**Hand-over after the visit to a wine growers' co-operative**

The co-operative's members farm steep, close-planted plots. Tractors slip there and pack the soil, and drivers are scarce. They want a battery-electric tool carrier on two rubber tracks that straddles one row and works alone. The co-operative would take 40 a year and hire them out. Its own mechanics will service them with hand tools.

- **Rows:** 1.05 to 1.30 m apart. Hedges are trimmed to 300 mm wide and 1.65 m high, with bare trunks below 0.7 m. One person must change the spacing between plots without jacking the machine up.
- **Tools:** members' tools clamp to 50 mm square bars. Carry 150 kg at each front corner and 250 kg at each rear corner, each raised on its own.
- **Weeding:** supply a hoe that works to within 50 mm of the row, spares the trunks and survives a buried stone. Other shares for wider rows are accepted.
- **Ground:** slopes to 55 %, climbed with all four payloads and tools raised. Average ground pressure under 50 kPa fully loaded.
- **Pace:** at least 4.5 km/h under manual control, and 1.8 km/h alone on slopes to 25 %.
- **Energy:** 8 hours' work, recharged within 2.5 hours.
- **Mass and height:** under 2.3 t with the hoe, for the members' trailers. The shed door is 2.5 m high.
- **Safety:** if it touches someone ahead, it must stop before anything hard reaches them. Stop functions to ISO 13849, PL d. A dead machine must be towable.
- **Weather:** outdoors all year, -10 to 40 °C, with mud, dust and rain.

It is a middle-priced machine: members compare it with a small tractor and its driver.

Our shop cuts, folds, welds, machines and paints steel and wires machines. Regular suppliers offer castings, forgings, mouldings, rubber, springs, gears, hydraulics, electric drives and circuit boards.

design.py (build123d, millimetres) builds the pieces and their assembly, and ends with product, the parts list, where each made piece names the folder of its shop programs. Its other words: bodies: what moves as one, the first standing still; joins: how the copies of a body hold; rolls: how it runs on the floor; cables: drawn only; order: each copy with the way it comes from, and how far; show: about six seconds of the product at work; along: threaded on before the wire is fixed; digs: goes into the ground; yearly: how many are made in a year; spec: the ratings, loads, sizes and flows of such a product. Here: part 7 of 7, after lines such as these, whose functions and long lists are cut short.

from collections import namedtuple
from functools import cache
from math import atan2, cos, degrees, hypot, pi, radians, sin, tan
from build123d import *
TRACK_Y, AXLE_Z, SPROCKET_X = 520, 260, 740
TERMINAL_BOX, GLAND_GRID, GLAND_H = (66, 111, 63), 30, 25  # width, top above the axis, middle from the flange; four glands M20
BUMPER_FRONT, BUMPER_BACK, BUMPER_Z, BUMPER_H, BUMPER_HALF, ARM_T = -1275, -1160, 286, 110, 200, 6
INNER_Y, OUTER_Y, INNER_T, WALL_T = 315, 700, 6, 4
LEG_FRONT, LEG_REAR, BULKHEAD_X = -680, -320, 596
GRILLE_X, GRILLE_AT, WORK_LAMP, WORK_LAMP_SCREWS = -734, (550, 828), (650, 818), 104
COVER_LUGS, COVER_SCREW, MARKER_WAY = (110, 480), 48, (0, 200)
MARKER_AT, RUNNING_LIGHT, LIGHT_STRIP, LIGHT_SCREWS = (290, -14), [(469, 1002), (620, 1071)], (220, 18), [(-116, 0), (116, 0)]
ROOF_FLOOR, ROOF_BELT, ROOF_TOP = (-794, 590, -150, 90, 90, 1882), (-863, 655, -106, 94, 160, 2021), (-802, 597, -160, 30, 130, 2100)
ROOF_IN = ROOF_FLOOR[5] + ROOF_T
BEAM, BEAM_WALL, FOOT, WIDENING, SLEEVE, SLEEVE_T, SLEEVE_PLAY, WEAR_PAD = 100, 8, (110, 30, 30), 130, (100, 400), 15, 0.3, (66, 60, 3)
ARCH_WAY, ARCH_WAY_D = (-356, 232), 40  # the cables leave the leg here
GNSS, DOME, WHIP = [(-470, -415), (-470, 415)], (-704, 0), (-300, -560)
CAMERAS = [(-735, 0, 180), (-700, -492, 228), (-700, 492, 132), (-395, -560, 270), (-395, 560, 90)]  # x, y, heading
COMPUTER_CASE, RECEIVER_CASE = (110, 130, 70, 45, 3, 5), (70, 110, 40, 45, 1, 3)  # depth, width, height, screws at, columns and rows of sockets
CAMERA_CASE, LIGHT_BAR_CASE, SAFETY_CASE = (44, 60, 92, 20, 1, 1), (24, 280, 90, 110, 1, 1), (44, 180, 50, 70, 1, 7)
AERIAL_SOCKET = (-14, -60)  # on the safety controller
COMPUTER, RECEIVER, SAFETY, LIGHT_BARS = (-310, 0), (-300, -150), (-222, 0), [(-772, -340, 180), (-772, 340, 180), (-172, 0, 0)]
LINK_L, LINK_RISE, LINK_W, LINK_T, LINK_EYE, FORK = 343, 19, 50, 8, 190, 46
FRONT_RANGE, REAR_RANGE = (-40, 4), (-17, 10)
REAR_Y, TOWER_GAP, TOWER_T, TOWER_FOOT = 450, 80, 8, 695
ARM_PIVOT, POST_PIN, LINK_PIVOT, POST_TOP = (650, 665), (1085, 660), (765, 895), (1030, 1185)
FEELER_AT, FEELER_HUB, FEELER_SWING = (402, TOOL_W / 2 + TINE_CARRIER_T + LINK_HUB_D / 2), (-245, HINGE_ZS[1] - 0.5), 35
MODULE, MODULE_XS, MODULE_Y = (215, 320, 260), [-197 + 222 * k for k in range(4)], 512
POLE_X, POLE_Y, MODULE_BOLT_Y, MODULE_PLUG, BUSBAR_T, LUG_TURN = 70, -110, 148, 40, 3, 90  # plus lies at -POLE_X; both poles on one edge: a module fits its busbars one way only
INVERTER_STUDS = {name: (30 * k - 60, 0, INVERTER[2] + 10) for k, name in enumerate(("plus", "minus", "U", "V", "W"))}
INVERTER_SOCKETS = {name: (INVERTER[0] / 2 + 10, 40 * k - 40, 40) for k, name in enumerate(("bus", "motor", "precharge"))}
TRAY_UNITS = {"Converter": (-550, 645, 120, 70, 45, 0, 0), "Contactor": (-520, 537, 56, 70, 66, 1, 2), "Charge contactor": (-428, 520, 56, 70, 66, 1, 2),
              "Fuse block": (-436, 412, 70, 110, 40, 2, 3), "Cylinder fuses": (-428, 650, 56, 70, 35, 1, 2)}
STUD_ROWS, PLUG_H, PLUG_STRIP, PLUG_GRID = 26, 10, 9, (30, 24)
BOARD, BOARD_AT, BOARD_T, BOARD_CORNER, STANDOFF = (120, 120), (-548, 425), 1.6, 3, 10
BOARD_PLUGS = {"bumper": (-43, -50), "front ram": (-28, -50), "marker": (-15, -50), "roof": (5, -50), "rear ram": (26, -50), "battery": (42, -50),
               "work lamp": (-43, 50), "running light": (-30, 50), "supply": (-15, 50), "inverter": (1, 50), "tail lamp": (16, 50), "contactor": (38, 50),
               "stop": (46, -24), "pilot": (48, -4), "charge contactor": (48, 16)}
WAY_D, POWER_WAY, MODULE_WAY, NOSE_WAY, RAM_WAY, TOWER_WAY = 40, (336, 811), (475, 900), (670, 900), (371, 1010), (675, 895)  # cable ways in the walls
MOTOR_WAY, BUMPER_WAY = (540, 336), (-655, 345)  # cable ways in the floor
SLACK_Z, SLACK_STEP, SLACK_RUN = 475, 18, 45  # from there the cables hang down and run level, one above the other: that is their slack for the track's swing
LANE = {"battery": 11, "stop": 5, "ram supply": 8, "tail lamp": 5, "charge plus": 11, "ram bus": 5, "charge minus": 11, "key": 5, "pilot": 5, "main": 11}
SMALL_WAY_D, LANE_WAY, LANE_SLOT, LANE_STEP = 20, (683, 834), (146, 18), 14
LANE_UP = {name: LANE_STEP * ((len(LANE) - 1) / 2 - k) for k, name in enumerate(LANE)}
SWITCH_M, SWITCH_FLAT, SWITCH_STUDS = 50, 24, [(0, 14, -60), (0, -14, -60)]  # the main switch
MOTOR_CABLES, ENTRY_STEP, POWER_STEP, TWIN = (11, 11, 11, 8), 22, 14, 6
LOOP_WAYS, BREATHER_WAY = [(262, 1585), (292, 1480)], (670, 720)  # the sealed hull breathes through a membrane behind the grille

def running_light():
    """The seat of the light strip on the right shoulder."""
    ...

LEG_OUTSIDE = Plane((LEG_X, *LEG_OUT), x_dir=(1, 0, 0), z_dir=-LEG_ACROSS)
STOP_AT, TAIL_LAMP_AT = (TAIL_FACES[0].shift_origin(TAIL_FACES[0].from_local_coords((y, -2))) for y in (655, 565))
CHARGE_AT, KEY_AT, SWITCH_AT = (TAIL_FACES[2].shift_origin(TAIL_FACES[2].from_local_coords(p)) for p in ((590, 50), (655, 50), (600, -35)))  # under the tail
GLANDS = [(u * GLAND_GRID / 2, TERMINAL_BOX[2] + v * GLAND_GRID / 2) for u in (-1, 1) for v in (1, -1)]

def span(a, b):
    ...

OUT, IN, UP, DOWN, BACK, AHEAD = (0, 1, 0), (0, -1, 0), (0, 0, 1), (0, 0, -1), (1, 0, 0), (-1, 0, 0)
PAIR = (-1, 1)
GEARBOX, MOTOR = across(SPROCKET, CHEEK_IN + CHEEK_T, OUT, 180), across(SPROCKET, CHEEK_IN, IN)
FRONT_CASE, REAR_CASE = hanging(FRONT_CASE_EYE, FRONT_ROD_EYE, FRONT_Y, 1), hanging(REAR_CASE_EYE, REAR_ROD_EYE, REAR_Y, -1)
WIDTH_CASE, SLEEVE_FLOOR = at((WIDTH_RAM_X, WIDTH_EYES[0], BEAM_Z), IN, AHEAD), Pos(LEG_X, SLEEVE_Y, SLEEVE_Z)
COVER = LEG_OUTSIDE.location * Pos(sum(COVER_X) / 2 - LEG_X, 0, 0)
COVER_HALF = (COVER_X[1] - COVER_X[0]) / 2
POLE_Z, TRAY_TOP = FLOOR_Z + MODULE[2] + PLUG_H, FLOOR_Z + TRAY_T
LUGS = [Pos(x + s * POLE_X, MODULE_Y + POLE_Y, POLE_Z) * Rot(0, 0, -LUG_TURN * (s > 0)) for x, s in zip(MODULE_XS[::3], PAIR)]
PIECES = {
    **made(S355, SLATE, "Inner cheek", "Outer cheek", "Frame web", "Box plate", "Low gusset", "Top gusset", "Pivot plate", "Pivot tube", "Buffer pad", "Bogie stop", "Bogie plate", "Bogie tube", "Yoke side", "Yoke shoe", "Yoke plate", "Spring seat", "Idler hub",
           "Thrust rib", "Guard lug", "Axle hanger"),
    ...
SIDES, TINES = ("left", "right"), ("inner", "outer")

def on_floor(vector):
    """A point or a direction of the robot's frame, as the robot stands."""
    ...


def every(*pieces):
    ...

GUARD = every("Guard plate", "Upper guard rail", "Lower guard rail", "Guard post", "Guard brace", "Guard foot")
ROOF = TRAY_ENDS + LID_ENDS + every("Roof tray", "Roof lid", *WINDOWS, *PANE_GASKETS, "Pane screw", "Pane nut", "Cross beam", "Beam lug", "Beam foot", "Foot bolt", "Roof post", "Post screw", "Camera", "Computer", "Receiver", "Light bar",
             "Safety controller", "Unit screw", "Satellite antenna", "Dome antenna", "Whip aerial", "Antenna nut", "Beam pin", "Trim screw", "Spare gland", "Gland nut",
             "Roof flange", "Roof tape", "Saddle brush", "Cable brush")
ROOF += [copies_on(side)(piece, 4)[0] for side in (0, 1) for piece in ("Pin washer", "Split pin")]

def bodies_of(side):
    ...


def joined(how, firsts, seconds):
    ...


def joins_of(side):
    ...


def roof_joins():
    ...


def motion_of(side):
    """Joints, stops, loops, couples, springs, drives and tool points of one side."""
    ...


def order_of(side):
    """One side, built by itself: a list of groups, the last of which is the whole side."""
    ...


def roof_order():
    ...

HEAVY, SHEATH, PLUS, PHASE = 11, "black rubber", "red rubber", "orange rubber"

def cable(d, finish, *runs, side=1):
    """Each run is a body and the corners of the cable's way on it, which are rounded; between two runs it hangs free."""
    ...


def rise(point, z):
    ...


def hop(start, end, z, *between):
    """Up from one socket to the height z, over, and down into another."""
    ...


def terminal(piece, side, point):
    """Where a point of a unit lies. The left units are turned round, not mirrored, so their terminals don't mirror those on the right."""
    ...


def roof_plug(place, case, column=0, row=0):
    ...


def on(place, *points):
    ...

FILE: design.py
def cables_of(side):
    hull, frame, cables = f"{SIDES[side]} hull", f"{SIDES[side]} track frame", []

    def lay(d, finish, corners, *runs):
        cables.append(cable(d, finish, (hull, *corners), *runs, side=side))

    def unit_stud(unit, column, row):
        length, _, height, columns, rows = TRAY_UNITS[unit][2:]
        return terminal(unit, side, ((column - (columns - 1) / 2) * length / columns, (row - (rows - 1) / 2) * STUD_ROWS, height + PLUG_H))

    def unit_plug(unit, along):
        width, height = TRAY_UNITS[unit][3:5]
        return terminal(unit, side, (along, PLUG_STRIP - width / 2, height + PLUG_H))

    def board_plug(name):
        return terminal("Control board", side, (*BOARD_PLUGS[name], BOARD_T))

    def inverter(name):
        return terminal("Inverter", side, (INVERTER_STUDS | INVERTER_SOCKETS)[name])

    def level(name):
        return LANE_WAY[1] + LANE_UP[name]

    def by_lane(name, finish, bay, enter, leave, tail, *runs):
        """From the electronics bay along the side wall to the tail; it enters the lane and leaves it at these x."""
        lay(LANE[name], finish, [*bay, *[(x, LANE_WAY[0], level(name)) for x in (enter, leave)], *tail], *runs)

    # The fuse block's first column is plus, its second minus; its rows are battery, charge and drive. A contactor's first stud is its line, the second its load.
    plus, minus = ([unit_stud("Fuse block", column, row) for row in range(3)] for column in (0, 1))
    line, load, charge_line, charge_load = (unit_stud(unit, 0, row) for unit in ("Contactor", "Charge contactor") for row in (0, 1))
    # The string's plus is its front pole on the right, and its rear pole on the left.
    (front, front_finish), (rear, rear_finish) = [(plus[0], PLUS), (minus[0], SHEATH)][::2 * side - 1]
    lugs = [on(lug, (-46, 0, 7), (-76, 0, 7)) for lug in LUGS]
    lay(HEAVY, front_finish, [*lugs[0], *rise(front, 918)[::-1]])
    upper, lower = ([terminal("Main switch", side, (x, y, z + depth)) for depth in (-45, 0)] for x, y, z in SWITCH_STUDS)
    by_lane("battery", rear_finish, lugs[1][:1], lugs[1][0][0], 650, [(650, upper[0][1], level("battery")), *upper])
    by_lane("main", rear_finish, [*rise(rear, level("main")), (-365, 430, level("main"))], -365, 650, lower)
    lay(HEAVY, PLUS, hop(plus[2], line, 742))
    lay(HEAVY, PLUS, [*rise(load, inverter("plus")[2]), inverter("plus")])
    lay(HEAVY, SHEATH, [*rise(minus[2], inverter("minus")[2]), (-500, *inverter("minus")[1:]), inverter("minus")])
    lay(HEAVY, PLUS, hop(plus[1], charge_line, 830))
    socket = CHARGE_AT.location
    by_lane("charge minus", SHEATH, rise(minus[1], level("charge minus")), (-462, -365)[side], 660, on(socket, (0, -8, -95), (0, -8, -40)))
    by_lane("charge plus", PLUS, rise(charge_load, level("charge plus")), charge_load[0], 695, on(socket, (0, 8, -95), (0, 8, -40)))
    # in the motor's terminal box each lead goes from the nearest gland to its own terminal
    for k, start in enumerate([[inverter(phase)] for phase in "UVW"] + [rise(inverter("motor"), 950)]):
        z, down, (u, v) = POWER_WAY[1] + POWER_STEP * (k - 1.5), MOTOR_WAY[0] + ENTRY_STEP * (k - 1.5), GLANDS[k]
        gland, low = on(MOTOR, (u, TERMINAL_BOX[1] + GLAND_H, v))[0], SLACK_Z + SLACK_STEP * k
        lay(MOTOR_CABLES[k], PHASE if k < 3 else SHEATH, [*start, (-480, *start[-1][1:]), (-480, POWER_WAY[0], z), (down, MOTOR_WAY[1], z), (down, MOTOR_WAY[1], low), (down + SLACK_RUN, MOTOR_WAY[1], low)],
            (frame, (gland[0] - SLACK_RUN, gland[1], low), *rise(gland, low)[::-1]))
    lay(7, SHEATH, hop(unit_plug("Fuse block", 0), unit_plug("Converter", 24), 716, (-492, 340), (-474, 585)))
    lay(5, SHEATH, hop(unit_plug("Fuse block", 20), inverter("precharge"), 985))
    # the cylinders' plus and return share a stud with a heavier cable, and leave it sideways
    feed, back = (unit_stud("Cylinder fuses", 0, row) for row in (0, 1))
    for finish, start, out, corners, end, arrive in ((PLUS, load, (7, 0), [(-480, load[1]), (-480, feed[1])], feed, -7), (SHEATH, minus[2], (0, 7), [(minus[2][0], 472), (-368, 472), (-368, back[1])], back, 7)):
        lay(7, finish, [(start[0] + out[0], start[1] + out[1], start[2] - 3), *[(*p, start[2] - 3) for p in corners[:-1]], (*corners[-1], end[2] - 3), (end[0] + arrive, end[1], end[2] - 3)])
    lay(6, SHEATH, hop(unit_plug("Converter", 0), board_plug("supply"), 756, (-575, 590), (-575, 510)))
    lay(5, SHEATH, hop(board_plug("contactor"), unit_plug("Contactor", 18), 728))
    lay(5, SHEATH, hop(board_plug("charge contactor"), unit_plug("Charge contactor", 18), 728, *[(-490, 452)] * (1 - side)))
    lay(5, SHEATH, hop(board_plug("inverter"), inverter("bus"), 970))
    for name, y, front, rear in (("ram supply", TWIN, unit_plug("Cylinder fuses", -16), unit_plug("Cylinder fuses", 16)), ("ram bus", -TWIN, board_plug("front ram"), board_plug("rear ram"))):
        (u, v), x, z = RAM_WAY, TOWER_WAY[0] + y, TOWER_WAY[1]
        lay(LANE[name], SHEATH, [*rise(front, v + y), (-600, u - 5 * y, v + y), (-645, u - y, v), (LEG_FRONT - 10, u - y, v)], (f"{SIDES[side]} front cylinder", *on(FRONT_CASE, (62, -y, -208), (62, -y, -202))))
        by_lane(name, SHEATH, rise(rear, level(name)), rear[0], x, [(x, 540, z), (x, REAR_Y + y, z), (TOWER_FOOT + 20, REAR_Y + y, z)], (f"{SIDES[side]} rear cylinder", *on(REAR_CASE, (62, -y, -208), (62, -y, -202))))
    bus = [(x + s * MODULE_PLUG, MODULE_Y + MODULE_PLUG, POLE_Z) for x in MODULE_XS for s in PAIR]
    lay(5, SHEATH, hop(board_plug("battery"), bus[0], 916, (-500, 470), (-500, bus[0][1])))
    for a, b in zip(bus[1::2], bus[2::2]):
        lay(5, SHEATH, hop(a, b, 916))
    for name, start, leave, seat, (u, v, depth) in (("pilot", board_plug("pilot"), 680, socket, (14, -8, -40)), ("tail lamp", board_plug("tail lamp"), 780, TAIL_LAMP_AT.location, (0, 0, 0)),
                                                    ("stop", board_plug("stop"), 760, STOP_AT.location, (0, 0, -44)), ("key", unit_plug("Converter", -24), 690, KEY_AT.location, (0, 0, -44))):
        by_lane(name, SHEATH, rise(start, level(name)), start[0], leave, on(seat, (u, v, depth - 30), (u, v, depth)))
    y, z = NOSE_WAY
    lay(5, SHEATH, [*rise(board_plug("work lamp"), z + 10), (-612, y + TWIN, z + 10), (-640, y + TWIN, z), (-706, y + TWIN, z), (-706, *WORK_LAMP), (GRILLE_X - WALL_T / 2, *WORK_LAMP)])
    lay(4, SHEATH, [*rise(board_plug("running light"), z + 30), (board_plug("running light")[0], y - TWIN, z + 30), (-640, y - TWIN, z), (-712, y - TWIN, z), (-712, y - TWIN, 950), *on(running_light().location, (0, 0, -40), (0, 0, 0))])
    lay(4, SHEATH, [*rise(board_plug("marker"), 1060), *on(LEG_OUTSIDE.location, (*MARKER_WAY, 40), (*MARKER_WAY, -25)), *on(COVER, (40 - COVER_HALF, *MARKER_AT), (-COVER_HALF, *MARKER_AT))])
    lay(6, SHEATH, [*hop(board_plug("bumper"), (*BUMPER_WAY, SLACK_Z), 680, (board_plug("bumper")[0] - 20, BUMPER_WAY[1])), (BUMPER_WAY[0] - SLACK_RUN, BUMPER_WAY[1], SLACK_Z)],
        (frame, (SLACK_RUN - 850, 352, SLACK_Z), (-850, 352, SLACK_Z), (-850, 352, 315), (-1000, 352, 315), (-1080, TRACK_Y - 165, BUMPER_Z), (BUMPER_BACK, TRACK_Y - 165, BUMPER_Z)))
    for k, (d, start) in enumerate(((12, unit_plug("Converter", -46)), (9, board_plug("roof")))):
        dy, (high, low) = TWIN * (1 - 2 * k), LOOP_WAYS
        loop = [(-420, low[0], low[1]), (-270, low[0], low[1]), (-270, low[0] - 8, 1390), (-180, high[0] + 14, 1390), (-180, *high), (ARCH_WAY[0] - 14, *high)] * side
        up_the_leg = [(-440, 380, 1290), *loop, (*ARCH_WAY, 1750), (*ARCH_WAY, ROOF_IN + 5)]
        socket, z = roof_plug(SAFETY, SAFETY_CASE, 0, 6 - k), 2050 + 16 * k
        lay(d, SHEATH, rise(start, 1030 + 100 * k) + [(x, y + dy, z) for x, y, z in up_the_leg],
            ("roof", (-295, ARCH_WAY[1] + WIDENING / 2 + dy, z), (socket[0], ARCH_WAY[1] + WIDENING / 2 + dy, z), *rise(socket, z)[::-1]))
    cables.append(cable(8, SHEATH, ("roof", *rise(roof_plug(SAFETY, SAFETY_CASE, 0, 4), 2026), (-280, 85, 2026), (-620, 85, 2026), (-672, 200, 2026), (-672, 292, 2026), (-672, 292, 1992)),
                        (f"{SIDES[side]} width cylinder", *on(WIDTH_CASE, (62, 0, -242), (62, 0, -202))), side=side))
    return cables


def roof_cables():
    def computer(column, row):
        return roof_plug(COMPUTER, COMPUTER_CASE, column, row)

    cameras, lights = [roof_plug(p, CAMERA_CASE) for p in CAMERAS], [roof_plug(p, LIGHT_BAR_CASE) for p in LIGHT_BARS]
    studs = [(*p, ROOF_TOP[5] - 14) for p in (*GNSS, WHIP, DOME)]
    receiver = [roof_plug(RECEIVER, RECEIVER_CASE, 0, row) for row in range(3)]
    ways = [hop(computer(0, 2), cameras[0], 2026), hop(computer(2, 0), receiver[2], 2000), hop(computer(2, 3), lights[2], 2040), hop(computer(1, 2), studs[3], 2044),
            hop(computer(2, 2), roof_plug(SAFETY, SAFETY_CASE, 0, 3), 1990)]
    for k, s in enumerate(PAIR):
        ways += [hop(computer(1, 2 + s), cameras[1 + k], 2058, (-600, 24 * s)), hop(computer(1, 2 + 2 * s), cameras[3 + k], 2046, (-395, 60 * s)), hop(computer(0, 2 + 2 * s), lights[k], 2038, (-600, 48 * s))]
    aerial = (SAFETY[0] + AERIAL_SOCKET[0], SAFETY[1] + AERIAL_SOCKET[1], ROOF_IN + SAFETY_CASE[2] + PLUG_H)
    ways += [hop(receiver[0], studs[0], 2056), hop(receiver[1], studs[1], 2068, (-360, -100)), hop(aerial, studs[2], 2026, (aerial[0], -400))]
    return [cable(5, SHEATH, ("roof", *way)) for way in ways]


MOTION = [motion_of(side) for side in (0, 1)]
HANGING = {f"{side} rear float.slide": 0 for side in SIDES}

product = {
    "name": "Tracked straddle vineyard robot",
    "yearly": 40,
    "pieces": PIECES,
    "bodies": {"roof": ROOF, **bodies_of(0), **bodies_of(1)},
    "joins": joins_of(0) + joins_of(1) + roof_joins() + joined("weld", GUARD[1:3], GUARD[0:4:3]) + joined("weld", GUARD[3:4], GUARD[4:]),
    **{key: MOTION[0][key] + MOTION[1][key] for key in MOTION[0]},
    "rolls": {"along": on_floor(AHEAD), "wheels": [[f"{side} drive", f"Sprocket-{k + 1}"] for k, side in enumerate(SIDES)]},
    "digs": every("Share", "Share screw", "Tine shank"),
    "cables": cables_of(0) + cables_of(1) + roof_cables(),
    "order": order_of(0) + order_of(1) + roof_order(),
    "show": [{"move": {"left front lift": -30, "right front lift": -30, "left rear lift": -13, "right rear lift": -13, **HANGING}, "seconds": 1.2},
             {"move": {"roll": 600, **{f"{side} inner feeler": FEELER_SWING for side in SIDES}}, "seconds": 1, "steady": True},
             {"move": {"roll": 1200, **{f"{side} inner feeler": 0 for side in SIDES}}, "seconds": 1, "steady": True},
             {"move": {"left front lift": 0, "right front lift": 0, "left rear lift": 9, "right rear lift": 9, **HANGING}, "seconds": 1.2},
             {"move": {"roll": 2400, "left width": 30, "right width": 30}, "seconds": 1.6, "steady": True}],
    "spec": {"grams": 1830000, "volts": 51.2, "run_hours": 8,
             "work": [{"drive": f"{side} {end} stroke", "by": "motor", "out": f"{side} {end} lift", "travel": high - low, "newtons": payload * 9.81 * lever, "rated": force} for side in SIDES
                      for end, (low, high), payload, lever, force in (("front", FRONT_RANGE, 150, LINK_L, 6000), ("rear", REAR_RANGE, 250, span(ARM_PIVOT, POST_PIN), 10000))]},
}
